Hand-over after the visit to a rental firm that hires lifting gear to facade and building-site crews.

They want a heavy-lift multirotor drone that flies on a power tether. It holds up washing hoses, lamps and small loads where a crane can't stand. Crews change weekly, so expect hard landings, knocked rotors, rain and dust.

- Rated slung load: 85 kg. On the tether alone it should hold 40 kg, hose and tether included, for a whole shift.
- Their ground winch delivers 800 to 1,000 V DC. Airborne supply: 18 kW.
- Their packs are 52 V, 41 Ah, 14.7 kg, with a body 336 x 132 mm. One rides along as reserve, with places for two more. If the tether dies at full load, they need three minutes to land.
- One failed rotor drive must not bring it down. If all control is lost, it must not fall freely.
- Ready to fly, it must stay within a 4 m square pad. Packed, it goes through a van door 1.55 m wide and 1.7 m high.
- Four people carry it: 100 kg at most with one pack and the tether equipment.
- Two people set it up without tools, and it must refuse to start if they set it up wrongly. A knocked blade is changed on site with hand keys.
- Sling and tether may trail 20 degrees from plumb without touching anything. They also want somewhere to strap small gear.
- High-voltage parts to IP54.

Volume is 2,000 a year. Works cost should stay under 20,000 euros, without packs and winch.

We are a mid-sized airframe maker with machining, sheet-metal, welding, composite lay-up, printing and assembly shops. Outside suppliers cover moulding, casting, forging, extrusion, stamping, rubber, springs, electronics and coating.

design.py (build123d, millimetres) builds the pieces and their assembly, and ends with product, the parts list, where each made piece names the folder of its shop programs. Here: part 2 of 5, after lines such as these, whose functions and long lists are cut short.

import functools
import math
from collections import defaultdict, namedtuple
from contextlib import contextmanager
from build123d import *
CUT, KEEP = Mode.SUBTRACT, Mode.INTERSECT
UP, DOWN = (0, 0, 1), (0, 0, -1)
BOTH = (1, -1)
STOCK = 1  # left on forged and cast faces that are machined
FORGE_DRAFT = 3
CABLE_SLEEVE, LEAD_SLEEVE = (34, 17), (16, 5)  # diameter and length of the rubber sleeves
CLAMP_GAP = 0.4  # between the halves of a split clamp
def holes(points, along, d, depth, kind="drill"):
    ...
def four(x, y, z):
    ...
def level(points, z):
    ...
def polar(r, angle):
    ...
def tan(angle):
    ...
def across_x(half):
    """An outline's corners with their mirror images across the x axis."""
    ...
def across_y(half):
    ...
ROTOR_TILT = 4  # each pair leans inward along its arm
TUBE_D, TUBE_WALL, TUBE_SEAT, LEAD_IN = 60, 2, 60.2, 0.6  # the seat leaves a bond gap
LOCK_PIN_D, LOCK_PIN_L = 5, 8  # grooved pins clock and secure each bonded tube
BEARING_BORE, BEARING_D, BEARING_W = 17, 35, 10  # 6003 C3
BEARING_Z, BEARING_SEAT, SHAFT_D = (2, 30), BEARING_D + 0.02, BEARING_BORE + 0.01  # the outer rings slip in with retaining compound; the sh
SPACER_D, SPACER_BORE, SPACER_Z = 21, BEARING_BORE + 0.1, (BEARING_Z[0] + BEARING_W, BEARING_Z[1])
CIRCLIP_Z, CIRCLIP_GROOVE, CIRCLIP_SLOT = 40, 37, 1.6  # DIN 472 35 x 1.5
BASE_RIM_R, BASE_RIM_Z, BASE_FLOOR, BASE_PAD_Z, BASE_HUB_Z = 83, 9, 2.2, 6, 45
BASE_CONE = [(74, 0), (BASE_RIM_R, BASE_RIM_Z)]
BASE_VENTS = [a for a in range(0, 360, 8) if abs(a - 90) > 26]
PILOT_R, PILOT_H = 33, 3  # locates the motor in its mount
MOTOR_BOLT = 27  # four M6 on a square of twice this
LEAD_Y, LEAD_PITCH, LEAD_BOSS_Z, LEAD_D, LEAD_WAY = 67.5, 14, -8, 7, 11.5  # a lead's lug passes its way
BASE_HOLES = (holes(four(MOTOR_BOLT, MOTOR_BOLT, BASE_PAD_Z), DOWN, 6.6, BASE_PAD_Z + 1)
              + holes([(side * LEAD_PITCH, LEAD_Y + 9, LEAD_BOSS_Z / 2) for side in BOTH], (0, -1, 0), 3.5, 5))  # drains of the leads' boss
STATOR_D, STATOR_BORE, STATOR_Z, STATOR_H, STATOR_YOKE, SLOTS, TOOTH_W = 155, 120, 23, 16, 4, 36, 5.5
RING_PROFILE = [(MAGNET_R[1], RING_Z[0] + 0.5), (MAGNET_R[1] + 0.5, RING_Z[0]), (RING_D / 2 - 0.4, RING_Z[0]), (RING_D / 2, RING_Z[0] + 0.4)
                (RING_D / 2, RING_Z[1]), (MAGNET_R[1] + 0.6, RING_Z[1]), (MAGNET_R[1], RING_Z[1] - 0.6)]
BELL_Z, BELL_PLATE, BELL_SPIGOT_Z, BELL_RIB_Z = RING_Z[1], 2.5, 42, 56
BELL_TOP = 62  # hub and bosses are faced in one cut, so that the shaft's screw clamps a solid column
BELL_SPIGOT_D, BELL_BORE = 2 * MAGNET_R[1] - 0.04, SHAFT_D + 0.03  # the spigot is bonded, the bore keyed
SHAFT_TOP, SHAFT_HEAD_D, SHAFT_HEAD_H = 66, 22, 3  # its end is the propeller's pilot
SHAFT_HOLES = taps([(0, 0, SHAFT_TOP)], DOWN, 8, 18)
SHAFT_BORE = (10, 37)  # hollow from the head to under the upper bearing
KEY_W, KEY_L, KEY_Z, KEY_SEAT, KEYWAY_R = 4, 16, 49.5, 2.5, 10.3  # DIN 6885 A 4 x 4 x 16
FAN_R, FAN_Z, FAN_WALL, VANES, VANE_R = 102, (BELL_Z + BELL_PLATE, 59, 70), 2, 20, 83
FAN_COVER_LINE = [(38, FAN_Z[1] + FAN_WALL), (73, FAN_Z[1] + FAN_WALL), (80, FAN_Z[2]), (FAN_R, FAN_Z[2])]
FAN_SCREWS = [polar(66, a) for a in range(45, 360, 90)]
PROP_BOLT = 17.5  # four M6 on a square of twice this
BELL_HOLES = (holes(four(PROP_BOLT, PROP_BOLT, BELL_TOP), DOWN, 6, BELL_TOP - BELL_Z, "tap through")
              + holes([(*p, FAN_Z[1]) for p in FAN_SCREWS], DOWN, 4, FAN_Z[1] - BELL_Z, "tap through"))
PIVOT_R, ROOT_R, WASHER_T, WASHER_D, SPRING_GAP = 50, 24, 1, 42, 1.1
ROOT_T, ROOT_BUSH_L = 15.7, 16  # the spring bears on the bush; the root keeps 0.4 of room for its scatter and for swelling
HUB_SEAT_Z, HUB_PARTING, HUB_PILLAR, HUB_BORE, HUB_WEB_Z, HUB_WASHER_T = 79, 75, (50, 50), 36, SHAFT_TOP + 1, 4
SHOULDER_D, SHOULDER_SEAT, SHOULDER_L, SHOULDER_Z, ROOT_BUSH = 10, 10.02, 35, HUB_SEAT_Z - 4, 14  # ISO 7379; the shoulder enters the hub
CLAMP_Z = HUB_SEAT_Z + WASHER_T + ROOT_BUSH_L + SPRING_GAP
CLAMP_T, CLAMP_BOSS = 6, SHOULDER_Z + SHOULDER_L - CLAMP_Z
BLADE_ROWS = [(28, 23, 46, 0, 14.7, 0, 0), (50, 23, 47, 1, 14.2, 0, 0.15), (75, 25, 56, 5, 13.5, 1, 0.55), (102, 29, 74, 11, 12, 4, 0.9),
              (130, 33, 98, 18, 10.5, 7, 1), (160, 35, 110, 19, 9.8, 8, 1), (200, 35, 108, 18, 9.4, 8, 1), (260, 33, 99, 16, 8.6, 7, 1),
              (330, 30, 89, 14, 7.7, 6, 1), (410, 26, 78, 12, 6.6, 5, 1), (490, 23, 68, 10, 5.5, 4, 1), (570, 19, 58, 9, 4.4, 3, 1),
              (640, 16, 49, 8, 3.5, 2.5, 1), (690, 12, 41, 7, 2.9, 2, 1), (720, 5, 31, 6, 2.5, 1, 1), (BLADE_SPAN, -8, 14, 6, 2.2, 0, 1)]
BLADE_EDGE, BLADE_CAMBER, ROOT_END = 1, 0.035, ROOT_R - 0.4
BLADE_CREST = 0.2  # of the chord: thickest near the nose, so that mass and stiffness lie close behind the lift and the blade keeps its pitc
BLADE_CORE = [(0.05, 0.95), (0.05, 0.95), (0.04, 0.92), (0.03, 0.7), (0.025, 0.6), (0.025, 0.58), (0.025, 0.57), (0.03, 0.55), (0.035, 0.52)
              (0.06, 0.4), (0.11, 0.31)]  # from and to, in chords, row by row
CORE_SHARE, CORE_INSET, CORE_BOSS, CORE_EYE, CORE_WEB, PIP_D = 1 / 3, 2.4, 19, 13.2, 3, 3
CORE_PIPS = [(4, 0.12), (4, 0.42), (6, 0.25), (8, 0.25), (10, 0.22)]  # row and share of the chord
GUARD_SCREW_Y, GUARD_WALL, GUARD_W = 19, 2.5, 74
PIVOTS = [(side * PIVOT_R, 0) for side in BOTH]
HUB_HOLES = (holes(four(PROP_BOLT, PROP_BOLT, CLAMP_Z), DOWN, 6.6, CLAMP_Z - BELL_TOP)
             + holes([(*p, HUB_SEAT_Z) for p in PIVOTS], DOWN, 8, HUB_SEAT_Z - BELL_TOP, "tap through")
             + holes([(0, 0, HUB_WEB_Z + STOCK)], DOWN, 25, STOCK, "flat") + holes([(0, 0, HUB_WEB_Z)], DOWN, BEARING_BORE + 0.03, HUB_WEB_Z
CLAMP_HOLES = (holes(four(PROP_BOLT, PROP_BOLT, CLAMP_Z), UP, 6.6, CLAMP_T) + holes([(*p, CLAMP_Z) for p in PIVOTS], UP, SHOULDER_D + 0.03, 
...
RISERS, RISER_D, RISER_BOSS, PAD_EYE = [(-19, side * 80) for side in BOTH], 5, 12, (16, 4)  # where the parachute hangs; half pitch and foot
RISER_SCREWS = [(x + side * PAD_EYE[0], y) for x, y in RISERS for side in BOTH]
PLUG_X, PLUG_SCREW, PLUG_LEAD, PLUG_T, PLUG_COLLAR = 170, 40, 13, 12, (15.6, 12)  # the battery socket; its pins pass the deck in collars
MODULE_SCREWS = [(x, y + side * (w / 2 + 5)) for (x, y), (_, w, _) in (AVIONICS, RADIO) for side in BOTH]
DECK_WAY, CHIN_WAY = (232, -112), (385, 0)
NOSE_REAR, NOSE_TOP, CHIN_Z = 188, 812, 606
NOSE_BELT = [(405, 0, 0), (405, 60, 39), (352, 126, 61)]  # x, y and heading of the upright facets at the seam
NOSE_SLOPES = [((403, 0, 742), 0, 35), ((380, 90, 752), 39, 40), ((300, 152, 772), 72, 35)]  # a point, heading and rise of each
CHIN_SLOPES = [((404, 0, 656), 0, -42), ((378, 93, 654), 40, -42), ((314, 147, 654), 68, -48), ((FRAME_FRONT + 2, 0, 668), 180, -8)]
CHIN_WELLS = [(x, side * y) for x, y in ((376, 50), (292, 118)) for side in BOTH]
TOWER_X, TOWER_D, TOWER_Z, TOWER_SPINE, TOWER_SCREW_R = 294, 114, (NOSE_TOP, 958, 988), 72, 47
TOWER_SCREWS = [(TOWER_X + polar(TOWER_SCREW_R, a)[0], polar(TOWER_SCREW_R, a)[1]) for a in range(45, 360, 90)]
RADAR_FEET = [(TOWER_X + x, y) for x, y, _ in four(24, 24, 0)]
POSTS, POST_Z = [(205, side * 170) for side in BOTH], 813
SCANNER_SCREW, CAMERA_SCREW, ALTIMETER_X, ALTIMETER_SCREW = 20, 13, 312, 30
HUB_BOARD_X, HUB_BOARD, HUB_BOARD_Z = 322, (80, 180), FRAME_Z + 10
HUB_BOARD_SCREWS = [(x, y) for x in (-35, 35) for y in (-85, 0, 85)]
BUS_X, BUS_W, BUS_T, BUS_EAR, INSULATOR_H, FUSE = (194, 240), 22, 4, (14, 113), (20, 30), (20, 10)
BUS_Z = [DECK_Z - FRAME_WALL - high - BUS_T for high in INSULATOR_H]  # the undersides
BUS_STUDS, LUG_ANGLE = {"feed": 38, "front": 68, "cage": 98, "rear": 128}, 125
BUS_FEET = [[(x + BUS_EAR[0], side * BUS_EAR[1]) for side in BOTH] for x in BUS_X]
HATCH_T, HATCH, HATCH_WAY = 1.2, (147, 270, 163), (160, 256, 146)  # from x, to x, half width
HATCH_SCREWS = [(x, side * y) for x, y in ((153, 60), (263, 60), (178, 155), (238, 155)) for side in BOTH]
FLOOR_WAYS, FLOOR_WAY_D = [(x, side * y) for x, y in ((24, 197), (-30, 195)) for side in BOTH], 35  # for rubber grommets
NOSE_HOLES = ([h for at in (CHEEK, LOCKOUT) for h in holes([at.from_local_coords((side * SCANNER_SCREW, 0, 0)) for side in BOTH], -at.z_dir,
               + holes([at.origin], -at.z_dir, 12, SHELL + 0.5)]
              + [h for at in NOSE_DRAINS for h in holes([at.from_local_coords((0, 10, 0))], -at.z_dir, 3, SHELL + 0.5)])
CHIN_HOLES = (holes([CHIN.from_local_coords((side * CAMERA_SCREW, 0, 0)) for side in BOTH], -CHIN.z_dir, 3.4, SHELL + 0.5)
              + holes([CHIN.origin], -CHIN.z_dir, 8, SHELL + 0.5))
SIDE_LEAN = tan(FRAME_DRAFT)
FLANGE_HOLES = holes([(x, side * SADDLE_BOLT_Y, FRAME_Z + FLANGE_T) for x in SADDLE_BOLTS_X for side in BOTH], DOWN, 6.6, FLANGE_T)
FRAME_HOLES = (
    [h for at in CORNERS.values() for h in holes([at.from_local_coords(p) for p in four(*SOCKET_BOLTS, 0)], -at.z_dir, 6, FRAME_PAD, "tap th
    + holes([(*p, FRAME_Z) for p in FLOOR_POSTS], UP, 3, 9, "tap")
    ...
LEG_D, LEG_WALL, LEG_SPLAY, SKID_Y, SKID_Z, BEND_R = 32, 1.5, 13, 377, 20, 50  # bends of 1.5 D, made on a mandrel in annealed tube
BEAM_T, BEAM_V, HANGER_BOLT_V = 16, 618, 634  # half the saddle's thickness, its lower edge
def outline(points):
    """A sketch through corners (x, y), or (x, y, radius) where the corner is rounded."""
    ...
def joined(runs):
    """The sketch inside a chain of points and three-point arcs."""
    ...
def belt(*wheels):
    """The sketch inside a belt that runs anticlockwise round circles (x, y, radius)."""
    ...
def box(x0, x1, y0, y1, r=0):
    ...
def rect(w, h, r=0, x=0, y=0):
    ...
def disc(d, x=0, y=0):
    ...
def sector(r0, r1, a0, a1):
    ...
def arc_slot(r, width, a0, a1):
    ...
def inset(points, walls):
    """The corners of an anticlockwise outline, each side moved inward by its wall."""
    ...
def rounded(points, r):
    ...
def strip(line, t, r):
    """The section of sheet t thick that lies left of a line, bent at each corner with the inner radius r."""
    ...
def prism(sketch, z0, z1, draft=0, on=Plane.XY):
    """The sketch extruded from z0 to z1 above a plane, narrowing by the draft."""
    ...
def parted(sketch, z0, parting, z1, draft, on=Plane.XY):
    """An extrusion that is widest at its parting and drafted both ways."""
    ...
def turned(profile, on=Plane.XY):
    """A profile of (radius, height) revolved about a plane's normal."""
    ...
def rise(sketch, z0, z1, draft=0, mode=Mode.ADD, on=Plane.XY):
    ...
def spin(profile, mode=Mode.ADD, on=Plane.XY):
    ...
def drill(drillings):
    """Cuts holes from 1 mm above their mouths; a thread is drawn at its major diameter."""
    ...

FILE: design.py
# ---------------------------------------------------------------- motor

def make_motor_base(raw=False):
    """Die-cast dish with the bearing hub, the stator's seat, a slotted rim and the boss for the three leads."""
    with BuildPart() as base:
        spin([(0, 0), *BASE_CONE, (BASE_RIM_R - 0.1, 12.5), (0, 12.5)])
        rise(belt((LEAD_PITCH, LEAD_Y, 9.2), (-LEAD_PITCH, LEAD_Y, 9.2)), 5, LEAD_BOSS_Z, 4)
        spin([(0, BASE_FLOOR), (72.6, BASE_FLOOR, 2), (79.9, 9.8), (80, 13), (0, 13)], CUT)
        spin([(PILOT_R - 3, 0), (PILOT_R - 2.6, -PILOT_H), (PILOT_R - 0.3, -PILOT_H), (PILOT_R, 0)])
        spin([(0, 1), (22.4, 1), (21.6, BASE_HUB_Z), (0, BASE_HUB_Z)])
        spin([(57.5, 1), (61.2, 1), (60.95, STATOR_Z + 0.4), (60.6, STATOR_Z + 0.4), (60.4, STATOR_Z + STATOR_H), (57.9, STATOR_Z + STATOR_H)])
        with PolarLocations(0, 8, 22.5):
            rise(box(20, 59, -1.4, 1.4), 1, 20, 1.2)
        with PolarLocations(0, 4, 45):
            rise(disc(15, MOTOR_BOLT * math.sqrt(2)), 1, BASE_PAD_Z, 5)
        with PolarLocations(0, 4):
            rise(disc(20, 45), 4, -1, 3, CUT)
        spin([(0, -1), (15.4, -1), (15.6, BASE_FLOOR), (16.5, BASE_FLOOR), (17.1, BASE_HUB_Z), (0, BASE_HUB_Z)], CUT)
        with Locations(*[Rot(0, 0, a) for a in BASE_VENTS]):
            rise(outline([(75.2, -3.2), (80.6, -0.4), (80.6, 3.2), (75.2, 0.4)]), 13, 0.5, 1, CUT)
        with Locations(*[(k * LEAD_PITCH, LEAD_Y) for k in (-1, 0, 1)]):
            rise(disc(LEAD_WAY + 0.3), 8, LEAD_BOSS_Z - 1, 1, CUT)
        if not raw:
            spin([(0, BEARING_Z[0]), (BEARING_SEAT / 2, BEARING_Z[0]), (BEARING_SEAT / 2, BASE_HUB_Z - 0.6), (BEARING_SEAT / 2 + 0.6, BASE_HUB_Z), (0, BASE_HUB_Z)], CUT)
            rise(disc(CIRCLIP_GROOVE), CIRCLIP_Z, CIRCLIP_Z + CIRCLIP_SLOT, mode=CUT)
            top = STATOR_Z + STATOR_H
            spin([(STATOR_BORE / 2 - 0.03, STATOR_Z), (63, STATOR_Z), (63, top), (STATOR_BORE / 2 - 0.53, top), (STATOR_BORE / 2 - 0.03, top - 0.5)], CUT)
            drill(BASE_HOLES)
    return base.part


def make_bell(raw=False):
    """Die-cast rotor disc: floor of the fan, spigot for the rotor ring, hub and bosses for the propeller, bosses for the fan."""
    stock = STOCK if raw else 0
    top, nose = BELL_Z + BELL_PLATE, BEARING_Z[1] + BEARING_W - stock
    with BuildPart() as bell:
        rise(disc(2 * FAN_R), BELL_Z, top)
        with PolarLocations(0, 8):
            rise(sector(36, 74, 10, 35), BELL_Z - 1, top + 1, mode=CUT)
        spin([(0, nose), (11.3, nose), (11.4, 45.5), (13, 45.5), (13.1, BELL_Z), (13.1, top), (12.8, BELL_TOP + STOCK), (0, BELL_TOP + STOCK)])
        spigot = BELL_SPIGOT_D / 2
        outer = [(spigot + 0.4, BELL_SPIGOT_Z), (spigot + 0.6, BELL_Z)] if raw else [(spigot - 0.5, BELL_SPIGOT_Z), (spigot, BELL_SPIGOT_Z + 0.5), (spigot, BELL_Z)]
        spin([(78.2, BELL_Z), (78.5, BELL_SPIGOT_Z), *outer])
        with PolarLocations(0, 8):
            rise(box(11, 77, -1.7, 1.7), top - 1, BELL_RIB_Z, 2)
        with Locations(*four(PROP_BOLT, PROP_BOLT, 0)):
            rise(disc(12.4), top - 1, BELL_TOP + STOCK, 1.5)
            rise(disc(4.6), BELL_TOP + STOCK, BELL_Z - 0.5, 1.5, CUT)
        with Locations(*FAN_SCREWS):
            rise(disc(8.2), top - 1, FAN_Z[1], 2)
        rise(disc(16.3), BELL_TOP + STOCK, nose - 1, 1, CUT)
        if not raw:
            rise(disc(FAN_R), BELL_TOP, BELL_TOP + STOCK, mode=CUT)
            rise(disc(BELL_BORE), nose, BELL_TOP, mode=CUT)
            rise(box(0, KEYWAY_R, -KEY_W / 2, KEY_W / 2), nose, BELL_TOP, mode=CUT)
            drill(BELL_HOLES)
    return bell.part


def make_rotor_ring():
    """Steel ring that closes the magnets' flux."""
    with BuildPart() as ring:
        spin(RING_PROFILE)
    return ring.part


def make_motor_shaft():
    r, foot = SHAFT_D / 2, BEARING_Z[0]
    with BuildPart() as shaft:
        spin([(0, foot - SHAFT_HEAD_H), (SHAFT_HEAD_D / 2, foot - SHAFT_HEAD_H), (SHAFT_HEAD_D / 2, foot), (r, foot), (r, SHAFT_TOP - 0.8), (r - 0.8, SHAFT_TOP), (0, SHAFT_TOP)])
        rise(key_outline(), r - KEY_SEAT, r + 1, mode=CUT, on=Plane.YZ)
        drill(SHAFT_HOLES + holes([(0, 0, foot - SHAFT_HEAD_H)], UP, *SHAFT_BORE))
    return shaft.part


def key_outline():
    return belt((0, KEY_Z - (KEY_L - KEY_W) / 2, KEY_W / 2), (0, KEY_Z + (KEY_L - KEY_W) / 2, KEY_W / 2))


def make_bearing_spacer():
    with BuildPart() as spacer:
        rise(disc(SPACER_D), *SPACER_Z)
        rise(disc(SPACER_BORE), *SPACER_Z, mode=CUT)
    return spacer.part


def make_fan_wheel():
    """Middle ring of the cooling fan, with a row of vanes on each face and two blank panels."""
    low, middle, high = FAN_Z
    pitch = 360 / VANES
    with BuildPart() as wheel:
        rise(disc(2 * FAN_R), middle, middle + FAN_WALL)
        rise(disc(2 * VANE_R - 2), middle, middle + FAN_WALL, mode=CUT)
        with PolarLocations(0, 4, 45):
            rise(belt((66, 0, 6), (VANE_R + 2, -5, 1), (VANE_R + 2, 5, 1)), middle, middle + FAN_WALL)
        with PolarLocations(0, VANES, pitch / 2):
            add(parted(box(VANE_R, FAN_R - 0.2, -0.9, 0.9), low, middle + 1, high, 1))
        panel = outline([(FAN_R - 2, low), (FAN_R - 0.5, low), (FAN_R - 0.3, middle + 1), (FAN_R - 0.5, high), (FAN_R - 2, high), (FAN_R - 2.2, middle + 1)])
        with PolarLocations(0, 2, -pitch / 2):
            add(Solid.revolve(panel.moved(Plane.XZ.location), pitch, Axis.Z))
        drill(holes([(*p, middle + FAN_WALL) for p in FAN_SCREWS], DOWN, 4.2, FAN_WALL))
    return wheel.part


def make_fan_cover():
    with BuildPart() as cover:
        revolve(strip(FAN_COVER_LINE, FAN_WALL, 1.5).moved(Plane.XZ.location), Axis.Z)
        with Locations(*[(y, x) for x, y in PIVOTS]):
            rise(disc(26), FAN_Z[1], FAN_Z[1] + 3 * FAN_WALL, mode=CUT)
        drill(holes([(*p, FAN_Z[1] + 2 * FAN_WALL) for p in FAN_SCREWS], DOWN, 4.2, FAN_WALL))
    return cover.part


# ---------------------------------------------------------------- propeller

def hub_well():
    return prism(disc(HUB_BORE + 1), CLAMP_Z + STOCK, HUB_WEB_Z + STOCK, 5)


def make_propeller_hub(raw=False):
    """Forged bar under the blade roots, centred on the motor's shaft; its pillar carries the clamp and stops the folded blades."""
    stock = STOCK if raw else 0
    with BuildPart() as hub:
        add(parted(belt(*[(*p, 21.5) for p in PIVOTS]), 72.5, HUB_PARTING, HUB_SEAT_Z + stock, 5))
        add(parted(rect(HUB_PILLAR[0] + 1, HUB_PILLAR[1] + 1, 8), BELL_TOP - stock, HUB_PARTING, CLAMP_Z + stock, FORGE_DRAFT))
        with Locations(*PIVOTS):
            rise(disc(20), HUB_PARTING, BELL_TOP - stock, 7)
        add(hub_well(), mode=CUT)
        if not raw:
            drill(HUB_HOLES + holes([(*p, HUB_SEAT_Z) for p in PIVOTS], DOWN, SHOULDER_SEAT, HUB_SEAT_Z - SHOULDER_Z))
    return hub.part


def make_blade_clamp(raw=False):
    """Forged plate over the blade roots; both its underside and the bosses under the bolts' heads are faced."""
    stock = STOCK if raw else 0
    foot, top = CLAMP_Z - stock, CLAMP_Z + CLAMP_BOSS + stock
    with BuildPart() as clamp:
        rise(belt((PIVOT_R, 0, 22), (PROP_BOLT, 19, 8), (-PROP_BOLT, 19, 8), (-PIVOT_R, 0, 22), (-PROP_BOLT, -19, 8), (PROP_BOLT, -19, 8)),
             CLAMP_Z - STOCK, CLAMP_Z + CLAMP_T, 7)
        fillet(clamp.edges().group_by(Axis.Z)[-1], 1.5)
        with Locations(*PIVOTS):
            spin([(0, CLAMP_Z + 1), (19, CLAMP_Z + 1), (19, CLAMP_Z + CLAMP_T - 1), (9, CLAMP_Z + CLAMP_BOSS + STOCK), (0, CLAMP_Z + CLAMP_BOSS + STOCK)])
        rise(disc(22), CLAMP_Z + CLAMP_T + 1, CLAMP_Z - 2, 7, CUT)
        rise(rect(200, 100), foot, top, mode=KEEP)
        if not raw:
            drill(CLAMP_HOLES)
    return clamp.part


def blade_point(row, u, side=0):
    """The point u of the chord behind the leading edge: on the upper face (1), the lower (-1) or the camber line (0)."""
    span, lead, chord, pitch, thick, high, foil = row
    inside = min(max(u, 0), 1)
    aerofoil = 0.5 * (inside / BLADE_CREST) ** 0.5 * ((1 - inside) / (1 - BLADE_CREST)) ** 2
    block = 0.5 * (1 - abs(2 * inside - 1) ** 3) ** 0.5
    half = (thick - BLADE_EDGE * BLADE_CREST) * (foil * aerofoil + (1 - foil) * block) + BLADE_EDGE / 2 * inside
    back, up = u * chord, 4 * foil * BLADE_CAMBER * chord * inside * (1 - inside) + side * half
    cos, sin = polar(1, pitch)
    return Vector(span, lead - back * cos - up * sin, high - back * sin + up * cos)


def blade_section(row):
    chord = [(1 - math.cos(math.pi * k / 10)) / 2 for k in range(11)]
    points = [blade_point(row, u, 1) for u in chord[::-1]] + [blade_point(row, u, -1) for u in chord[1:]]
    return Wire([Edge.make_spline(points, parameters=list(range(len(points)))), Edge.make_line(points[-1], points[0])])


def root_plan(wall=0):
    """Its round end has a small flat for the gate."""
    return belt((0, 0, ROOT_R - wall), (30, 4 - ROOT_R, 4 - wall), (30, ROOT_R - 4, 4 - wall)).cut(box(-40, wall - ROOT_END, -20, 20))


@functools.cache
def blade_moulding():
    with BuildPart() as blade:
        add(Solid.make_loft([blade_section(row) for row in BLADE_ROWS]))
        add(parted(root_plan(), -ROOT_T / 2, 0, ROOT_T / 2, 1.5))
    return blade.part


def core_line(row, start, end, side=0):
    """From edge to edge of the blade's core, along one face or the camber line."""
    inner = [blade_point(row, start + k * (end - start), side * CORE_SHARE) for k in (0.06, 0.3, 0.62, 0.94)]
    return [blade_point(row, start), *inner, blade_point(row, end)]


def core_pips():
    return [prism(disc(PIP_D, *tuple(blade_point(BLADE_ROWS[row], u))[:2]), -30, 30) for row, u in CORE_PIPS]


def core_body():
    sections = [Wire.make_polygon(core_line(row, *reach, 1) + core_line(row, *reach, -1)[-2:0:-1]) for row, reach in zip(BLADE_ROWS, BLADE_CORE)]
    half = CORE_SHARE * ROOT_T / 2
    with BuildPart() as body:
        add(Solid.make_loft(sections, ruled=True))
        rise(root_plan(CORE_INSET), -half, half)
        add(parted(disc(CORE_BOSS), -ROOT_T / 2, 0, ROOT_T / 2, 1))
    return body.part


def make_blade_core_ccw(raw=False):
    """The blade's first shot. Its eye and its pips hold it in the second mould."""
    with BuildPart() as core:
        add(core_body())
        add([pip & blade_moulding() for pip in core_pips()])
        for side in BOTH:
            rise(disc(CORE_EYE), side * ROOT_T / 2, side * CORE_WEB / 2, 1, CUT)
        if not raw:
            drill(BLADE_HOLES)
    return core.part


def make_blade_core_cw(raw=False):
    return mirror(make_blade_core_ccw(raw), Plane.XZ)


def make_blade_ccw():
    """Turns anticlockwise seen from above. Fibre-filled nylon, gated at the root so that the fibres lie along the span; it fuses with its core."""
    with BuildPart() as blade:
        add(blade_moulding())
        add([core_body(), *core_pips()], mode=CUT)
    return blade.part


def make_blade_cw():
    return mirror(make_blade_ccw(), Plane.XZ)


def guard_shell(wall=0):
    """The hood over the upper blade roots, or with a wall the room under it."""
    roof = [(x, z - wall * 1.1, *r) for x, z, *r in [(110, 144.4), *GUARD_ROOF[1:]]]
    side = prism(outline(across_y([(110, CLAMP_Z - 4), *roof])), -50, 50, on=Plane.XZ)
    return side & prism(rect(260, GUARD_W - 2 * wall), CLAMP_Z - 4, 150, 3)


def guard_hem():
    """All that lies under the lower edge of the hood's cheeks."""
    return prism(outline(across_y([(200, 40), (200, 135), *GUARD_HEM])), -200, 200, on=Plane.XZ)


GUARD_HOLES = [h for at in GUARD_PINS for h in holes([at.origin], -at.z_dir, LOCK_PIN_D, GUARD_WALL + 0.5)]


def make_hub_guard(raw=False):
    """Hoods over the upper pivots. They are rigid with the hub, like the lower rotors' clamps"""
    floor = CLAMP_Z + CLAMP_T
    with BuildPart() as guard:
        add(guard_shell())
        add(guard_shell(GUARD_WALL), mode=CUT)
        add(guard_hem(), mode=CUT)
        add(prism(rect(201, 76, 16), 133, 150, 3).fuse(prism(rect(201, 76, 16), 133, 90)), mode=KEEP)
        with Locations(*[(0, side * GUARD_SCREW_Y) for side in BOTH]):
            add(prism(disc(14.4), 137, floor, 1.5))
        add(prism(rect(60, 80), 120, 150).cut(guard_shell()), mode=CUT)
        with Locations(*[(0, side * GUARD_SCREW_Y) for side in BOTH]):
            rise(disc(10.4), 142, floor + GUARD_WALL, 1.5, CUT)
            rise(disc(4.4), floor + GUARD_WALL, floor, mode=CUT)
        with Locations(*PIVOTS):
            rise(rect(30, 40, 8), 132, 117, 2, CUT)
        if not raw:
            drill(GUARD_HOLES)
    return guard.part


# ---------------------------------------------------------------- motor mount and speed controller

def mount_core():
    """What the slide leaves of the tube's seat."""
    return prism(disc(TUBE_SEAT - 2 * STOCK), MOUNT_COLLAR_X, MOUNT_TUBE_X - STOCK, 1, Plane.YZ)


def make_motor_mount(raw=False):
    """Box between the two motors, cast in a gravity die: a sleeve for the tube runs into it, and four posts take the motors' screws."""
    tall, r, lean = MOUNT_H + 6, MOUNT_COLLAR_D / 2, MOUNT_H * tan(ROTOR_TILT)
    flank = [(MOUNT_FEED_X - abs(z) * tan(MOUNT_DRAFT), z) for z in (MOUNT_FEED_Z[0], 0, tall)]
    web = outline([(-MOTOR_BOLT, MOUNT_FEED_Z[1]), *flank, (-MOTOR_BOLT, tall)])
    with BuildPart() as mount:
        add(parted(outline(MOUNT_PLAN), -tall, 0, tall, MOUNT_DRAFT))
        add(parted(outline(rounded(inset(MOUNT_PLAN, MOUNT_WALL), 2)), -tall, 0, tall, -MOUNT_DRAFT), mode=CUT)
        for side in BOTH:
            inner, outer = ([(x + way * lean, side * MOTOR_BOLT, MOUNT_POST / 2) for way in (-1, 1)] for x in (-MOTOR_BOLT, MOTOR_BOLT))
            tie, corner = [(-MOTOR_BOLT, side * y, 2.6) for y in (MOTOR_BOLT, MOUNT_TIE_Y)], outer + [(CAP_SCREW_X, side * 36, 4)]
            add([parted(belt(*wheels[::side]), -tall, 0, tall, MOUNT_DRAFT) for wheels in (inner, tie, corner)])
            rise(web, side * MOTOR_BOLT, side * MOUNT_TIE_Y, on=Plane.XZ)
        add(prism(disc(2 * r), MOUNT_COLLAR_X, MOUNT_TUBE_X + 3, on=Plane.YZ) & parted(box(MOUNT_COLLAR_X - 1, MOUNT_TUBE_X + 3, -50, 50), -tall, 0, tall, MOUNT_DRAFT))
        add(parted(box(MOUNT_PIN[0] - 6, -36, -MOUNT_PIN[1], MOUNT_PIN[1], 2), -6, 0, 6, MOUNT_DRAFT))
        add(parted(outline(across_x([(-43, 27), (-37, 36), (-52, 36, 2)])), -30, 0, 30, MOUNT_DRAFT))
        add(mount_core(), mode=CUT)
        for seat in MOTOR_SEATS:
            rise(rect(130, 110), STOCK if raw else 0, 20, mode=CUT, on=Plane(seat))
        if not raw:
            spin(tube_seat(MOUNT_COLLAR_X, MOUNT_TUBE_X), CUT, Plane.YZ)
            for seat in MOTOR_SEATS:
                rise(disc(2 * PILOT_R + 0.1), 1, -PILOT_H - 0.5, mode=CUT, on=Plane(seat))
                drill([h._replace(at=(seat * Pos(h.at)).position, along=-Plane(seat).z_dir) for h in MOUNT_TAPS])
            drill(MOUNT_HOLES)
    return mount.part


def tube_seat(mouth, floor):
    way, r = math.copysign(1, floor - mouth), TUBE_SEAT / 2
    return [(0, mouth - way), (r + LEAD_IN + 1, mouth - way), (r, mouth + way * LEAD_IN), (r, floor), (0, floor)]


def cap_room(wall=0):
    line = [(5, 41.3 + wall), (27.2 + wall * 0.4, 41 + wall, 1 + wall), (47 + wall, 22.2 + wall * 0.4, 1 + wall)]
    return prism(outline(across_x(line[::-1])), -45, 45)


def cap_height():
    return prism(rect(120, 2 * CAP_H), 5, 60, 1.5, Plane.YZ)


def cap_hem():
    """All that lies behind the cap's wings."""
    return prism(outline(across_x([(10, 22), (16, 30), (16, 200), (-100, 200)])), -200, 200, on=Plane.XZ)


def make_mount_cap(raw=False):
    """Bumper over the mount's outer end, with a raised shield on each facet."""
    with BuildPart() as cap:
        add(cap_room(CAP_WALL))
        add(cap_room(CAP_SHIELD) & prism(outline(across_x([(28, 22), (23, 30), (0, 30.5)])), -60, 60, on=Plane.XZ))
        for x, y, heading, half in ((47, 0, 0, 20), (37, 31.5, 46.5, 13), (37, -31.5, -46.5, 13)):
            shield = outline(across_x(across_y([(half, 25), (half - 7, 35)])))
            rise(shield, CAP_WALL - 0.5, CAP_SHIELD, 50, on=Plane((x, y, 0), (*polar(1, heading + 90), 0), (*polar(1, heading), 0)))
        add(cap_room(), mode=CUT)
        add(cap_height(), mode=KEEP)
        add(cap_hem(), mode=CUT)
        if not raw:
            drill(CAP_HOLES)
    return cap.part

def esc_rooms(grown=0):
    """The hollow of the controller's case: shallow under the fins, deep at both ends."""
    x, y, w = ESC_L / 2 - ESC_WALL + grown, ESC_W / 2 - ESC_WALL + grown, ESC_WALL - grown
    ends = [prism(box(x0, x1, -y, y, 7 + grown), ESC_RIM_Z, top - w, ESC_DRAFT)
            for x0, x1, top in ((-x, ESC_FIN_BAY[0] - w, ESC_TOP_Z), (ESC_FIN_BAY[1] + w, x, LID_SEAT_Z))]
    return [*[end.fillet(2.6 + grown, end.edges().group_by(Axis.Z)[-1]) for end in ends],
            prism(box(ESC_FIN_BAY[0] - 16, ESC_FIN_BAY[1] + 16, -y + 3, y - 3), ESC_RIM_Z, ESC_BOARD_Z + ESC_PAD_GAP + grown, ESC_DRAFT)]


def lid_window():
    x0, x1, y0, y1 = LID_WINDOW
    return rounded([(x0, y0), (x1, y0), (x1, y1), (x0, y1)], 4)


def make_controller_case(raw=False):
    """Die-cast case of two motor drives; the board's back lies on the floor under the fins, and its phase terminals under two windows."""
    with BuildPart() as envelope:
        rise(rect(ESC_L, ESC_W, 9), ESC_RIM_Z, ESC_TOP_Z, ESC_DRAFT)
        fillet(envelope.edges().group_by(Axis.Z)[-1], 5)
    with BuildPart() as case:
        add(envelope.part)
        with BuildPart(mode=CUT):
            rise(box(ESC_FIN_BAY[0] - 0.8, ESC_FIN_BAY[1] + 0.8, -70, 70), ESC_TOP_Z + 1, ESC_RIM_Z + 3, ESC_DRAFT)
            rise(rect(ESC_L, ESC_W - 6), ESC_RIM_Z, ESC_FIN_Z, ESC_DRAFT, CUT)
        with BuildPart():
            with Locations(*[(x, 0) for x in ESC_FINS]):
                rise(rect(3, 140), ESC_RIM_Z + 1, ESC_TOP_Z + 1, 0.8)
            rise(box(ESC_FIN_BAY[0] - 2, ESC_FIN_BAY[1] + 2, -1.2, 1.2), ESC_FIN_Z - 1, ESC_TOP_Z - 3, 0.8)
            add(envelope.part, mode=KEEP)
        with BuildPart(mode=CUT):
            add(esc_rooms())
            with Locations(*ESC_COVER_SCREWS):
                rise(disc(7.8), ESC_TOP_Z, ESC_RIM_Z, 1, CUT)
            with Locations(*ESC_BOARD_SCREWS):
                rise(disc(7.2), ESC_TOP_Z, ESC_BOARD_Z, 1.5, CUT)
            with Locations(*ESC_BOARD_SCREWS[1:3]):
                rise(box(0, 7, -3.5, 3.5), ESC_TOP_Z, ESC_BOARD_Z + ESC_PAD_GAP, 1.5, CUT)
            with Locations(*[p for p in LID_SCREWS if p not in ESC_BOARD_SCREWS]):
                rise(disc(7.2), ESC_TOP_Z, LID_BOSS_Z, 1.5, CUT)
        rise(box(ESC_SEAM_X - 0.1, ESC_L, -ESC_W, ESC_W), ESC_TOP_Z, LID_SEAT_Z, 3, CUT)
        for side in BOTH:
            rise(outline([(x, side * y, r) for x, y, r in lid_window()]), LID_SEAT_Z, LID_BOSS_Z - 0.5, 1, CUT)
        rise(rect(1.4, ESC_W, 0, ESC_BAND_X), ESC_TOP_Z, ESC_TOP_Z - 0.6, 20, CUT)
        with Locations(*ESC_MARKS):
            rise(rect(4, 9, 1.5), ESC_TOP_Z, ESC_TOP_Z - 0.6, 20, CUT)
        if not raw:
            drill(ESC_CASE_HOLES)
    return case.part


def make_terminal_lid():
    """Turned over, it fits the other side."""
    with BuildPart() as lid:
        rise(outline(LID_OUTLINE), 0, LID_T)
        drill(holes(level(LID_HOLES, LID_T), DOWN, 3.4, LID_T))
    return lid.part


def make_lid_gasket():
    with BuildPart() as gasket:
        rise(outline(LID_OUTLINE), 0, LID_GASKET_T)
        rise(outline(lid_window()), 0, LID_GASKET_T, mode=CUT)
        drill(holes(level(LID_HOLES, LID_GASKET_T), DOWN, 3.4, LID_GASKET_T))
    return gasket.part


def make_controller_back(raw=False):
    """Die-cast back of the case, with two cradles for the tube and posts for the saddle."""
    with BuildPart() as back:
        rise(rect(ESC_L, ESC_W, 9), ESC_RIM_Z, ESC_BACK_Z, 3)
        with Locations((-50, 0), (58, 0)):
            rise(rect(4, 64, 1.5), ESC_BACK_Z + 1, 12, 1)
        spin([(ESC_INLET_D / 2 - 1, ESC_BACK_Z + 1), (ESC_INLET_D / 2 + 3, ESC_BACK_Z + 1), (ESC_INLET_D / 2 + 2.6, 22), (ESC_INLET_D / 2 - 1, 22)], on=Plane((ESC_INLET_X, 0, 0)))
        rise(disc(TUBE_D), -70, 70, mode=CUT, on=Plane.YZ)
        with Locations(*ESC_POSTS):
            rise(disc(8.1), ESC_BACK_Z + 1, 0, 0.6)
        with Locations(*[(x, side * 45) for x in range(-25, 36, 10) for side in BOTH]):
            rise(rect(2.2, 24), ESC_BACK_Z + 1, 20, 1)
        rise(disc(ESC_INLET_D + 0.6, ESC_INLET_X), ESC_RIM_Z, 20, 1, CUT)
        drill(holes([(*p, ESC_RIM_Z) for p in ESC_COVER_SCREWS], DOWN, 3.4, 3))
        if not raw:
            drill(ESC_BACK_HOLES)
    return back.part


def make_controller_saddle():
    """Half shell that clamps the controller on the tube."""
    r, (x0, x1), top = TUBE_D / 2, SADDLE_X, -CLAMP_GAP
    with BuildPart() as saddle:
        spin([(0, x0 - 22.3), (r + 2, x0 - 22.3), (r + 5, x0 - 22), (r + 5, x0 - 4), (r + SADDLE_WALL, x0), (r + SADDLE_WALL, x1), (r, x1 + 0.3), (0, x1 + 0.3)], on=Plane.YZ)
        rise(outline(across_x([(x1 - 2, 44, 4), (x1 - 10, 58, 6), (x0 + 12, 58, 6), (x0, 40, 4), (x0 - 21, 40, 3)])), top, top - SADDLE_WALL, 3)
        rise(disc(TUBE_D), -100, 100, mode=CUT, on=Plane.YZ)
        rise(rect(300, 300), top, 50, mode=CUT)
        for side in BOTH:
            rise(outline([(-36, side * 24, 1.5), (40, side * 24, 1.5), (18, side * 6, 3), (-14, side * 6, 3)]), -36, -14, 1, CUT)
            with Locations(*[(x, 0) for x in range(-22, 33, 18)]):
                rise(outline([(-3, side * 42), (9, side * 42), (3, side * 53), (-9, side * 53)]), -5, 0, 2, CUT)
        drill(holes([(*p, top) for p in ESC_POSTS], DOWN, 4.5, SADDLE_WALL))
    return saddle.part


def make_lead_grommet():
    """Three ferrules that seal the phase leads at the motor and at the controller."""
    with BuildPart() as grommet:
        rise(belt((LEAD_PITCH, 0, 7.5), (-LEAD_PITCH, 0, 7.5)), 0, GROMMET_T, 3)
        with Locations(*[(k * LEAD_PITCH, 0) for k in (-1, 0, 1)]):
            rise(disc(FERRULE_D), 0, FERRULE_H, 1.5)
            rise(disc(LEAD_WAY - 0.4), 0, -2, 3)
            spin([(0, -2), (LEAD_D / 2 + 0.1, -2), (LEAD_D / 2 + 0.3, FERRULE_H), (0, FERRULE_H)], CUT)
    return grommet.part


# ---------------------------------------------------------------- arm hinge

def make_hinge_knuckle(raw=False):
    """Forged socket of the outer tube: pivot barrel, butt, catch for the latch, and a slit collar."""
    (c0, c1), butt, flat = KNUCKLE_COLLAR, KNUCKLE_BUTT - 2, KNUCKLE_H + STOCK
    with BuildPart() as knuckle:
        add(parted(box(butt, c0 + 2, -34.5, 34.5, 3), -flat, 0, flat, 1.5))
        rise(disc(72), butt - 5, c1, mode=KEEP, on=Plane.YZ)
        add(parted(belt((0, PIVOT_Y, 16), (-6, 14, 10), (40, 20, 10), (*STOP_AT, 9.5)), -flat, 0, flat, FORGE_DRAFT))
        add(parted(outline([(butt, -20, 2), (butt, -34, 2), (-4, CATCH_Y - 1, 3), (CATCH_X + 2, CATCH_Y - 1, 2), (CATCH_X + 2, -20, 2)]), -26, 0, 26, FORGE_DRAFT))
        spin([(0, c0 - 2), (31, c0 - 2), (37, c0, 1.5), (37, c1), (0, c1)], on=Plane.YZ)
        add(parted(box(-60, c1, -60, 80), -60, 0, 60, 1.5), mode=KEEP)
        add(parted(box(c0 + 0.5, c1 - 0.5, -COLLAR_LUG - 3, COLLAR_LUG + 3, 4), -52, 0, 52, FORGE_DRAFT))
        add(parted(box(c0 - 2, c0 + 7, -40, 40), -52, 0, 52, 1.5) & prism(outline(across_x(across_y([(30, 18), (8, 51)]))), c0 - 3, c0 + 8, on=Plane.YZ))
        if not raw:
            for side in BOTH:
                rise(box(-30, c0 - 2, -60, 60), side * KNUCKLE_H, side * 40, mode=CUT)
            rise(box(-30, KNUCKLE_BUTT, -60, FORK_WALL_Y + 4), -40, 40, mode=CUT)
            rise(box(CATCH_X, 30, -60, CATCH_FLAT), -40, 40, mode=CUT)
            start, floor, half, corner = KNUCKLE_WAIST
            rise(box(start, c0 - 6, -half, half, corner), -floor, -60, mode=CUT, on=Plane.XZ)
            spin(tube_seat(c1, KNUCKLE_TUBE_X), CUT, Plane.YZ)
            rise(disc(KNUCKLE_BORE), -30, c1, mode=CUT, on=Plane.YZ)
            rise(box(c0 + 2, c1 + 3, -COLLAR_SLIT / 2, COLLAR_SLIT / 2), -60, 60, mode=CUT)
            drill(KNUCKLE_TOP_HOLES + KNUCKLE_SIDE_HOLES + KNUCKLE_JIG_HOLES)
    return knuckle.part


def fork_pocket():
    """The forged gap between the cheeks, open toward +y and +x, behind the wall that the knuckle butts on."""
    wide = FORK_GAP - STOCK
    return (prism(box(FORK_WEB[1] + STOCK, 120, -wide, wide, 11), -60, -FORK_WALL_Y - STOCK, 1.5, Plane.XZ),
            prism(box(KNUCKLE_BUTT + STOCK, 120, -wide + 2.2, wide - 2.2, 8), -FORK_WALL_Y - 1, 60, 1.5, Plane.XZ))


def make_hinge_fork(raw=False):
    """Forged fork on the inner tube: two cheeks carry the pivot and the latch's pin."""
    x0, x1 = FORK_WEB
    ear = (polar(FORK_EAR, FORK_EDGE)[0], PIVOT_Y + polar(FORK_EAR, FORK_EDGE)[1])
    plan = joined([(Vector(x0 - 2, -36),), (Vector(-56, -50),), (Vector(-17, -50),), (Vector(-6, -32),), (Vector(22, -26),), (Vector(58, -8),), (Vector(58, 4),), (Vector(19, 23),),
                   (Vector(FORK_EAR, PIVOT_Y), Vector(0, PIVOT_Y) + Vector(*polar(FORK_EAR, 50)), Vector(*ear)), (Vector(*FORK_SHOULDER),), (Vector(x0 - 2, 38),)])
    with BuildPart() as fork:
        add(parted(outline(across_x([(57, 38.6, 2), (26, 41, 30), (10, FORK_H + 2.5, 12), (-10, FORK_H + 2.5, 12), (-26, 41.5, 30), (x0, 41, 4)])), -60, 0, 60, 1.5, Plane.XZ))
        rise(plan, -50, 50, mode=KEEP)
        add(turned([(0, FORK_SLEEVE_X), (33.5, FORK_SLEEVE_X), (34.5, x0 + 3), (0, x0 + 3)], Plane.YZ) & parted(box(FORK_SLEEVE_X, 0, -50, 50), -50, 0, 50, 1.5, Plane.XZ))
        add(parted(outline(across_x([(x0 + 3, 41), (-112, 32)])), -6, 0, 6, 7, Plane.XZ))
        add(list(fork_pocket()), mode=CUT)
        if not raw:
            rise(box(x1, 120, -FORK_GAP, FORK_GAP, 10), -60, -FORK_WALL_Y, mode=CUT, on=Plane.XZ)
            rise(box(KNUCKLE_BUTT, 120, -FORK_GAP, FORK_GAP, 5), -60, 60, mode=CUT, on=Plane.XZ)
            rise(box(-100, 120, -FORK_GAP, FORK_GAP), -LATCH_WALL_Y, 60, mode=CUT, on=Plane.XZ)
            rise(box(*FORK_RELIEF[:2], -FORK_RELIEF[2], FORK_RELIEF[2], 10), -LATCH_WALL_Y, -LATCH_WALL_Y - FORK_RELIEF[3], mode=CUT, on=Plane.XZ)
            spin(tube_seat(FORK_SLEEVE_X, FORK_TUBE_X), CUT, Plane.YZ)
            rise(disc(FORK_BORE, 4), FORK_SLEEVE_X, x1 + 12, mode=CUT, on=Plane.YZ)
            drill(FORK_TOP_HOLES + FORK_BOTTOM_HOLES + FORK_JIG_HOLES)
            with Locations(LATCH_PIN):
                rise(arc_slot(SAFETY_R, SAFETY_SLOT, SAFETY_ANGLE - SAFETY_SWING, SAFETY_ANGLE), FORK_GAP - 1, FORK_H, mode=CUT)
    return fork.part


def make_latch_lever():
    """A slice of extrusion. Its hook drops behind the head of the catch screw, in line with its pin, so that no load opens it.
    Shut, the safety pin locks it to the fork's cheek until a finger presses it; a disc spring keeps it wherever else it is set."""
    with BuildPart() as lever:
        rise(outline(LATCH_SECTION), 0, LATCH_H)
        drill(LATCH_HOLES + SAFETY_HOLES + MAGNET_HOLES)
    return lever.part


def safety_profile():
    """Radius and height, from the tip of the stem down to the tail, which is the stop of its travel."""
    (stem, top), (collar, high), (flange, t), under = SAFETY_STEM, SAFETY_COLLAR, SAFETY_FLANGE, -SAFETY_BUSH[1]
    r = collar / 2 - 0.03
    return [(stem / 2 - 0.5, top), (stem / 2, top - 0.5), (stem / 2, high), (r - 0.3, high), (r, high - 0.3), (r, under), (flange / 2, under), (flange / 2, under - t),
            (SAFETY_TAIL / 2, under - t), (SAFETY_TAIL / 2, SAFETY_TRAVEL - SAFETY_DEPTH)]


def make_safety_pin():
    """The origin is on the lever's face."""
    profile = safety_profile()
    with BuildPart() as pin:
        spin([(0, profile[0][1]), *profile, (0, profile[-1][1])])
    return pin.part


def make_safety_spring():
    return tube(SAFETY_SPRING["outer"], SAFETY_SPRING["wire"], SAFETY_SPRING["fitted_length"])


def make_pivot_pin():
    """Hardened and ground sleeve nut of the arm hinge; a screw closes its lower end, while a hexagon key holds its head."""
    top, (flats, deep) = FORK_H + PIN_HEAD_H, PIN_SOCKET
    with BuildPart() as pin:
        spin([(0, PIN_END), (PIN_R - 0.6, PIN_END), (PIN_R, PIN_END + 0.6), (PIN_R, FORK_H), (PIN_HEAD_D / 2, FORK_H), (PIN_HEAD_D / 2, top), (0, top)])
        drill(PIN_HOLES + PIN_PILOT)
        rise(hexagon(flats), top, top - deep, mode=CUT)
    return pin.part


def make_arm_socket(raw=False):
    """Forged flange that is bonded and pinned on the inner tube, and bolted to a corner of the frame."""
    stock = STOCK if raw else 0
    with BuildPart() as socket:
        rise(rect(*SOCKET_FLANGE, 9), -STOCK, SOCKET_T, 5)
        spin([(0, -STOCK), (38.1, -STOCK), (37.4, SOCKET_T - 1), (35.4, SOCKET_T + 3, 4), (33.6, SOCKET_H, 1), (0, SOCKET_H)])
        add(prism(rect(9, 84, 3), 1, 30, 5) & prism(outline(across_y([(43, 1), (43, SOCKET_T), (33, 29)])), -9, 9, on=Plane.YZ))
        if raw:
            spin([(0, 0), (26.3, 0), (25.9, -SOCKET_PILOT[1]), (0, -SOCKET_PILOT[1])])
            spin([(0, -4), (SOCKET_BORE / 2 - 1.6, -4), (SOCKET_BORE / 2 - 1, SOCKET_TUBE_Z + stock), (27, SOCKET_TUBE_Z + stock, 2), (29, SOCKET_H), (0, SOCKET_H)], CUT)
        else:
            rise(rect(120, 120), 0, -STOCK, mode=CUT)
            r, h = SOCKET_PILOT[0] / 2, SOCKET_PILOT[1]
            spin([(0, 1), (r, 1), (r, 0.6 - h), (r - 0.6, -h), (0, -h)])
            spin([(0, -4), (SOCKET_BORE / 2, -4), (SOCKET_BORE / 2, SOCKET_TUBE_Z), (TUBE_SEAT / 2, SOCKET_TUBE_Z), (TUBE_SEAT / 2, SOCKET_H - LEAD_IN),
                  (TUBE_SEAT / 2 + LEAD_IN, SOCKET_H), (0, SOCKET_H)], CUT)
            drill(SOCKET_HOLES)
    return socket.part


def make_aerial_clamp(raw=False):
    """Slit ring on a rear inner tube; its lugs grip the rod aerial."""
    with BuildPart() as clamp:
        add(parted(disc(TUBE_D + 7.4), 0, AERIAL_W / 2, AERIAL_W, 1))
        add(parted(box(-AERIAL_LUGS / 2, AERIAL_LUGS / 2, AERIAL_SCREW_Y - 9, -30, 1.5), 0, AERIAL_W / 2, AERIAL_W, 0.6))
        for end in (0, AERIAL_W):
            rise(disc(TUBE_D + 0.22), end, AERIAL_W / 2, 0.57, CUT)
            rise(rect(AERIAL_GAP + 0.22, 60, y=-45), end, AERIAL_W / 2, 0.57, CUT)
        if not raw:
            drill(AERIAL_HOLES)
    return clamp.part


# ---------------------------------------------------------------- centre frame

def frame_plan():
    """The frame's outline at its foot, as cast, and the wall behind each side."""
    def on_corner(end, x=None, y=None):
        at = CORNERS[end, 1].offset(FRAME_CORNER_STOCK)
        t = (x - at.origin.X) / at.x_dir.X if y is None else (y - at.origin.Y) / at.x_dir.Y
        return tuple(at.origin + at.x_dir * t)[:2]
    half = [on_corner("front", x=FRAME_FRONT), on_corner("front", y=FRAME_SIDE), on_corner("rear", y=FRAME_SIDE), on_corner("rear", y=168), FRAME_NOTCH]
    walls = [FRAME_PAD, FRAME_SIDE_WALL, FRAME_PAD, FRAME_REAR_WALL]
    return across_x(half), walls + [FRAME_REAR_WALL] + walls[::-1] + [FRAME_WALL]


def make_centre_frame(raw=False):
    """Die-cast ring round the battery's slot, open below; its hollow is the duct for the harness."""
    plan, walls = frame_plan()
    ceiling = DECK_Z - FRAME_WALL
    with BuildPart() as frame:
        rise(outline(rounded(plan, 2)), FRAME_Z, DECK_Z, FRAME_DRAFT)
        rise(box(FRAME_REAR, 300, -300, 300), FRAME_Z, DECK_Z, FRAME_DRAFT, KEEP)
        rise(box(*FLANGE_X, -FLANGE_Y, FLANGE_Y, 8), FRAME_Z, FRAME_Z + FLANGE_T, 5)
        for side in BOTH:
            rise(outline([(x, side * y, r) for x, y, r in CHUTE_LUG]), FRAME_Z, CHUTE_FOOT_Z, 3)
        with BuildPart(mode=CUT):
            rise(outline(rounded(inset(plan, walls), 2.5)), FRAME_Z, ceiling, FRAME_DRAFT)
            rise(rect(SLOT[0] + 6, SLOT[1] + 6, 9, BATTERY_X), DECK_Z, FRAME_Z, FRAME_DRAFT, CUT)
            with Locations(*FLOOR_POSTS):
                rise(disc(7.8), ceiling, FRAME_Z, 0.52, CUT)
            with Locations(*NOSE_EARS, *CHUTE_WELLS, *MODULE_SCREWS, *[(PLUG_X, side * PLUG_SCREW) for side in BOTH]):
                rise(disc(9), ceiling, DECK_Z - 8, 5, CUT)
            for (x0, y0), (x1, y1) in FRAME_RIBS:
                for side in BOTH:
                    rise(belt((x0, side * y0, FRAME_RIB / 2), (x1, side * y1, FRAME_RIB / 2)), ceiling, FRAME_Z, 0.52, CUT)
            with Locations(*RISER_SCREWS):
                rise(disc(RISER_BOSS), ceiling, DECK_Z - 18, 1.5, CUT)
            for _, y in RISERS:
                rise(box(FRAME_NOTCH[0], BATTERY_X - SLOT[0] / 2, y - 1.8, y + 1.8), ceiling, DECK_Z - 24, 1.5, CUT)
        for side in BOTH:
            with BuildPart():
                rise(rect(90, 6, 2, BATTERY_X, side * (SLOT[1] / 2 + 2.6)), DECK_Z - 1, EAR_Z, 1)
                rise(outline([(BATTERY_X - 46, DECK_Z - 1), (BATTERY_X + 46, DECK_Z - 1), (BATTERY_X + 36, EAR_Z), (BATTERY_X - 36, EAR_Z)]), -200, 200, mode=KEEP, on=Plane.XZ)
        rise(rect(SLOT[0] + 1, SLOT[1] + 0.6, 6, BATTERY_X), EAR_Z + 1, FRAME_Z - 1, FRAME_DRAFT, CUT)
        with Locations(*RISER_SCREWS):
            rise(disc(4.8), DECK_Z, DECK_Z - RISER_BOSS - 1, 2, CUT)
        with Locations(*[(PLUG_X, side * PLUG_LEAD) for side in BOTH], DECK_WAY):
            rise(disc(LEAD_SLEEVE[0] + 0.3), DECK_Z, ceiling, 2, CUT)
        if not raw:
            for at in CORNERS.values():
                rise(rect(90, 100), 0, 5, mode=CUT, on=at)
            drill(FLANGE_HOLES + FRAME_HOLES)
    return frame.part


def nose_seam():
    """The nose's outline at the floor plate, left half."""
    return [(NOSE_BELT[1][0], NOSE_BELT[1][1]), NOSE_BELT[2][:2], (FRAME_FRONT + 2, 168)]


def floor_outline():
    plan = frame_plan()[0]
    front, rear = inset(plan, 1.5)[0], inset(plan, 1.5)[3]
    return outline(across_x([*rounded(nose_seam()[:2], 4), (FRAME_FRONT, 169), (front[0], front[1], 2), (224, FLOOR_Y, 2), (-62, FLOOR_Y, 2), (*rear, 2), (FRAME_NOTCH[0] + 1, FRAME_NOTCH[1] + 1, 2)]))


FLOOR_CUTS = [(3.4, FLOOR_POSTS), (FLOOR_WAY_D, FLOOR_WAYS), (LEAD_SLEEVE[0] + 0.2, [CHIN_WAY])]
FLOOR_HOLES = (holes([(*p, FRAME_Z) for p in CHIN_WELLS + HATCH_SCREWS], DOWN, 5.4, FLOOR_T)  # for self-clinching nuts M4 and standoffs M3
               + holes([(HUB_BOARD_X + x, y, FRAME_Z) for x, y in HUB_BOARD_SCREWS], DOWN, 4.2, FLOOR_T))


def floor_blank():
    return floor_outline().cut(rect(*SLOT, 6, BATTERY_X), box(*HATCH_WAY[:2], -HATCH_WAY[2], HATCH_WAY[2], 10), *[disc(d, *p) for d, points in FLOOR_CUTS for p in points]).face()


def make_floor_plate():
    """Closes the frame from below and runs on as the deck of the nose."""
    with BuildPart() as plate:
        rise(floor_blank(), FRAME_Z - FLOOR_T, FRAME_Z)
        drill(FLOOR_HOLES)
    return plate.part


def hatch_blank():
    return box(*HATCH[:2], -HATCH[2], HATCH[2], 12).cut(*[disc(4.5, *p) for p in HATCH_SCREWS]).face()


def make_bus_hatch():
    """Under the bus bars; every lead is bolted on, and taken off, through its opening."""
    with BuildPart() as hatch:
        rise(hatch_blank(), FRAME_Z - FLOOR_T - HATCH_T, FRAME_Z - FLOOR_T)
    return hatch.part


def bus_pin(pole):
    return PLUG_X, (2 * pole - 1) * PLUG_LEAD


def bus_studs(pole):
    return [(BUS_X[pole], side * y) for y in BUS_STUDS.values() for side in BOTH]


def bus_holes(pole):
    """For self-clinching nuts M6."""
    return holes(level(bus_studs(pole), BUS_Z[pole] + BUS_T), DOWN, 8.7, BUS_T)


def bus_blank(pole):
    """A bar across the frame, with an ear for each insulator and a tongue to a pin of the battery's socket."""
    (x, y), half, end = bus_pin(pole), BUS_W / 2, BUS_STUDS["rear"] + 11
    aft, fore, ear = BUS_X[pole] - half, BUS_X[pole] + half, BUS_X[pole] + BUS_EAR[0] + 7
    front = [(fore, end, 5), (fore, BUS_EAR[1] + 9, 1), (ear, BUS_EAR[1] + 7, 5), (ear, BUS_EAR[1] - 7, 5), (fore, BUS_EAR[1] - 9, 1)]
    back = [(aft, -end, 5), (aft, y - 10, 3), (x - 9, y - 10, 5), (x - 9, y + 10, 5), (aft, y + 10, 3), (aft, end, 5)]
    return outline(across_x(front) + back).cut(disc(8.5, x, y), *[disc(6.6, *p) for p in BUS_FEET[pole]]).face()


def make_bus_bar(pole):
    with BuildPart() as bar:
        rise(bus_blank(pole), BUS_Z[pole], BUS_Z[pole] + BUS_T)
        drill(bus_holes(pole))
    return bar.part


CLIP_BACK = FRAME_SIDE - (CLIP_AXIS[1] + CLIP_H - FRAME_Z) * SIDE_LEAN + 0.8 - CLIP_AXIS[0]
CLIP_BOSS_Z = CLIP_R - 12
CLIP_HOLES = [h for s in BOTH for h in holes([(s * CLIP_W / 2, 0, 0)], (-s, 0, 0), CLIP_PIN[0], CLIP_EAR + 1.5)]


def clip_room(grown=0):
    """It narrows between the hinge's ears, which are thicker than the walls."""
    wall = SHELL - grown
    wide, narrow = CLIP_W / 2 - wall, CLIP_W / 2 - CLIP_EAR + grown
    return prism(outline(across_y([(narrow, -30), (narrow, 11), (wide, 16), (wide, CLIP_H - wall, 3)])), CLIP_BACK, CLIP_R - wall, 1)


def clip_hem():
    """All that lies behind the side walls, which end in the hinge's ears. Swung out, their heels meet the saddle."""
    lean = polar(1, LEG_SPLAY)
    heel = 2 + (in_gear(*CLIP_AXIS)[1] - BEAM_T - 2 - (CLIP_R - 2) * lean[1]) / lean[0]
    return prism(outline([(-40, -40), (-40, CLIP_R - 2), (-heel, CLIP_R - 2), (-heel, CLIP_R - 2.5), (-5, -CLIP_R + 1, 6), (10, -CLIP_R - 1, 3), (13, -10, 2), (29, -11, 3), (31, -40)]),
                 -100, 100, on=Plane.YZ), heel


def make_arm_clip(raw=False):
    """Swings out on the saddle's lugs; the strap in its hollow then goes round both stowed arms of that side.
    The origin is on the hinge; y runs up and z out from the frame's side."""
    hem, heel = clip_hem()
    with BuildPart() as clip:
        rise(box(-CLIP_W / 2, CLIP_W / 2, -30, CLIP_H, 5), CLIP_BACK, CLIP_R, 1)
        fillet(clip.edges().group_by(Axis.Z)[-1], 2)
        rise(box(-heel, CLIP_H + 5, CLIP_BACK - 5, CLIP_R, 2), -30, 30, mode=KEEP, on=Plane.YZ)
        add([clip_room(), hem], mode=CUT)
        rise(box(CLIP_EAR + 0.6 - CLIP_W / 2, CLIP_W / 2 - CLIP_EAR - 0.6, -30, 10), CLIP_R - SHELL - 1, CLIP_R + 1, mode=CUT)
        rise(box(-16, 16, 14, 36, 2), CLIP_R, CLIP_R - 0.7, 30, CUT)
        rise(rect(34, 1.4, y=CLIP_H - 18), CLIP_R, CLIP_R - 0.5, 20, CUT)
        rise(disc(8.9, 0, CLIP_STRAP), CLIP_R - 1, CLIP_BOSS_Z, 1)
        rise(disc(3.3, 0, CLIP_STRAP), CLIP_BOSS_Z, CLIP_R - SHELL, 0.5, CUT)
        if not raw:
            drill(CLIP_HOLES)
    return clip.part

# ---------------------------------------------------------------- nose, tower and parachute

def faceted(block, facets, wall=0):
    """A block trimmed by facets (point, heading, rise) and their mirror images, each moved inward by the wall."""
    for (x, y, z), heading, climb in facets:
        for side in BOTH if heading % 180 else (1,):
            normal = Vector(*polar(1, side * heading), tan(climb)).normalized()
            block = block.split(Plane(Vector(x, side * y, z) - normal * wall, z_dir=normal), Keep.BOTTOM)
    return block


def nose_body(wall=0):
    belt_line = [((x, y, FRAME_Z), heading, 2) for x, y, heading in NOSE_BELT + [(FRAME_FRONT, 168, 90), (NOSE_REAR - 3, 0, 180)]]
    hull = faceted(prism(box(100, 500, -250, 250), FRAME_Z - 5, NOSE_TOP - wall), belt_line + NOSE_SLOPES, wall)
    hull = hull if wall else hull.fillet(2.5, hull.edges().filter_by(lambda e: e.bounding_box().max.Z > FRAME_Z))
    return hull.fuse(*[prism(disc(67 - 2 * wall, *p), DECK_Z - 5, POST_Z - wall, 3) for p in POSTS])


def nose_seat():
    """The frame and the floor plate, on which the upper shell's rim lies."""
    return prism(outline([(0, 500), (600, 500), (600, FRAME_Z), (FRAME_FRONT + 0.9, FRAME_Z), (FRAME_FRONT - 0.5, DECK_Z), (0, DECK_Z)]), -400, 400, on=Plane.XZ)


def make_nose_shell(raw=False):
    """Faceted cover over the avionics, with the posts of the two satellite aerials and the tower's seat."""
    with BuildPart() as shell:
        add(nose_body())
        for x, y in NOSE_EARS:
            rise(belt((x, y, 6), (x + 12 * (x < NOSE_REAR), y - math.copysign(14, y) * (x > NOSE_REAR), 7)), DECK_Z - 1, DECK_Z + 3, 3)
        add(nose_body(SHELL), mode=CUT)
        add(nose_seat(), mode=CUT)
        spin([(52, NOSE_TOP - 1), (TOWER_D / 2 - SHELL - 0.3, NOSE_TOP - 1), (TOWER_D / 2 - SHELL - 0.6, NOSE_TOP + 3), (52.2, NOSE_TOP + 3)], on=Plane((TOWER_X, 0, 0)))
        drill(holes([(*p, DECK_Z + 3) for p in NOSE_EARS], DOWN, 4.5, 3) + holes([(*p, NOSE_TOP) for p in RADAR_FEET], DOWN, 4.5, SHELL)
              + holes([(TOWER_X, 0, NOSE_TOP)], DOWN, 16, SHELL) + holes([(*p, POST_Z) for p in POSTS], DOWN, 5.5, SHELL)
              + holes([(x + 13, y, POST_Z) for x, y in POSTS], DOWN, 7, SHELL))
        if not raw:
            drill(NOSE_HOLES)
    return shell.part


def chin_body(wall=0):
    belt_line = [((x, y, FRAME_Z - FLOOR_T), heading, -2) for x, y, heading in NOSE_BELT]
    hull = faceted(prism(box(100, 500, -250, 250), CHIN_Z + wall, FRAME_Z - FLOOR_T + bool(wall)), belt_line + CHIN_SLOPES + [((0, 160, FRAME_Z), 90, -2)], wall)
    return hull if wall else hull.fillet(2.5, hull.edges().filter_by(lambda e: e.bounding_box().min.Z < FRAME_Z - FLOOR_T - 1))


def make_chin_shell(raw=False):
    rim = FRAME_Z - FLOOR_T
    with BuildPart() as shell:
        add(chin_body())
        with BuildPart(mode=CUT):
            add(chin_body(SHELL))
            with Locations(*CHIN_WELLS):
                rise(disc(15.4), CHIN_Z - 1, rim, 1.2, CUT)
        with Locations(*CHIN_WELLS):
            rise(disc(11.4), CHIN_Z - 1, rim - SHELL, 1.2, CUT)
        drill(holes([(*p, rim) for p in CHIN_WELLS], DOWN, 4.5, SHELL) + holes([(ALTIMETER_X, 0, CHIN_Z + SHELL)], DOWN, 10, SHELL)
              + holes([(ALTIMETER_X, side * ALTIMETER_SCREW, CHIN_Z + SHELL) for side in BOTH], DOWN, 3.4, SHELL))
        if not raw:
            drill(CHIN_HOLES)
    return shell.part


def make_radome():
    with BuildPart() as radome:
        for less, mode in ((0, Mode.ADD), (SHELL, CUT)):
            add(tower_body(less, TOWER_Z[0], TOWER_Z[1]), mode=mode)
    return radome.part


def tower_body(less, z0, z1, edge=0):
    """The tower's outer form from z0 to z1, less a wall."""
    less += (z0 - TOWER_Z[0]) * tan(0.6)
    drum = prism(disc(TOWER_D - 2 * less, TOWER_X), z0, z1, 0.6)
    spine = prism(box(TOWER_X - TOWER_SPINE + less, TOWER_X - 20, -20 + less, 20 - less, 16 - less), z0, z1 - 1 * bool(edge), 0.6)
    drum, spine = (s.fillet(edge, s.edges().group_by(Axis.Z)[-1]) if edge else s for s in (drum, spine))
    return drum.fuse(spine)


def make_radome_cap():
    _, seam, top = TOWER_Z
    with BuildPart() as cap:
        add(tower_body(0, seam, top, 11))
        with BuildPart(mode=CUT):
            add(tower_body(SHELL, seam, top - SHELL, 11 - SHELL))
            with Locations(*TOWER_SCREWS):
                rise(disc(14.4), top, seam + 10, 1.5, CUT)
        with Locations(*TOWER_SCREWS):
            rise(disc(10.2), top, seam + 10 + SHELL, 1.5, CUT)
        drill(holes([(*p, seam + 10 + SHELL) for p in TOWER_SCREWS], DOWN, 4.5, SHELL))
    return cap.part


def chute_plan(grown=0, corner=CHUTE_CORNER):
    (x0, x1), y = CHUTE_X, CHUTE_Y
    return outline(rounded(inset(across_x([(x1, y - corner), (x1 - corner, y), (x0 + corner, y), (x0, y - corner)]), -grown), 8 + min(grown, 0)))


CHUTE_RIBS = [(x, side * (CHUTE_Y - 2.5)) for x in (CHUTE_X[0] + CHUTE_CORNER + 6, CHUTE_X[1] - CHUTE_CORNER - 12) for side in BOTH] + [(CHUTE_X[0] + 2.5, side * 60) for side in BOTH]
RIVET_D = 3.2
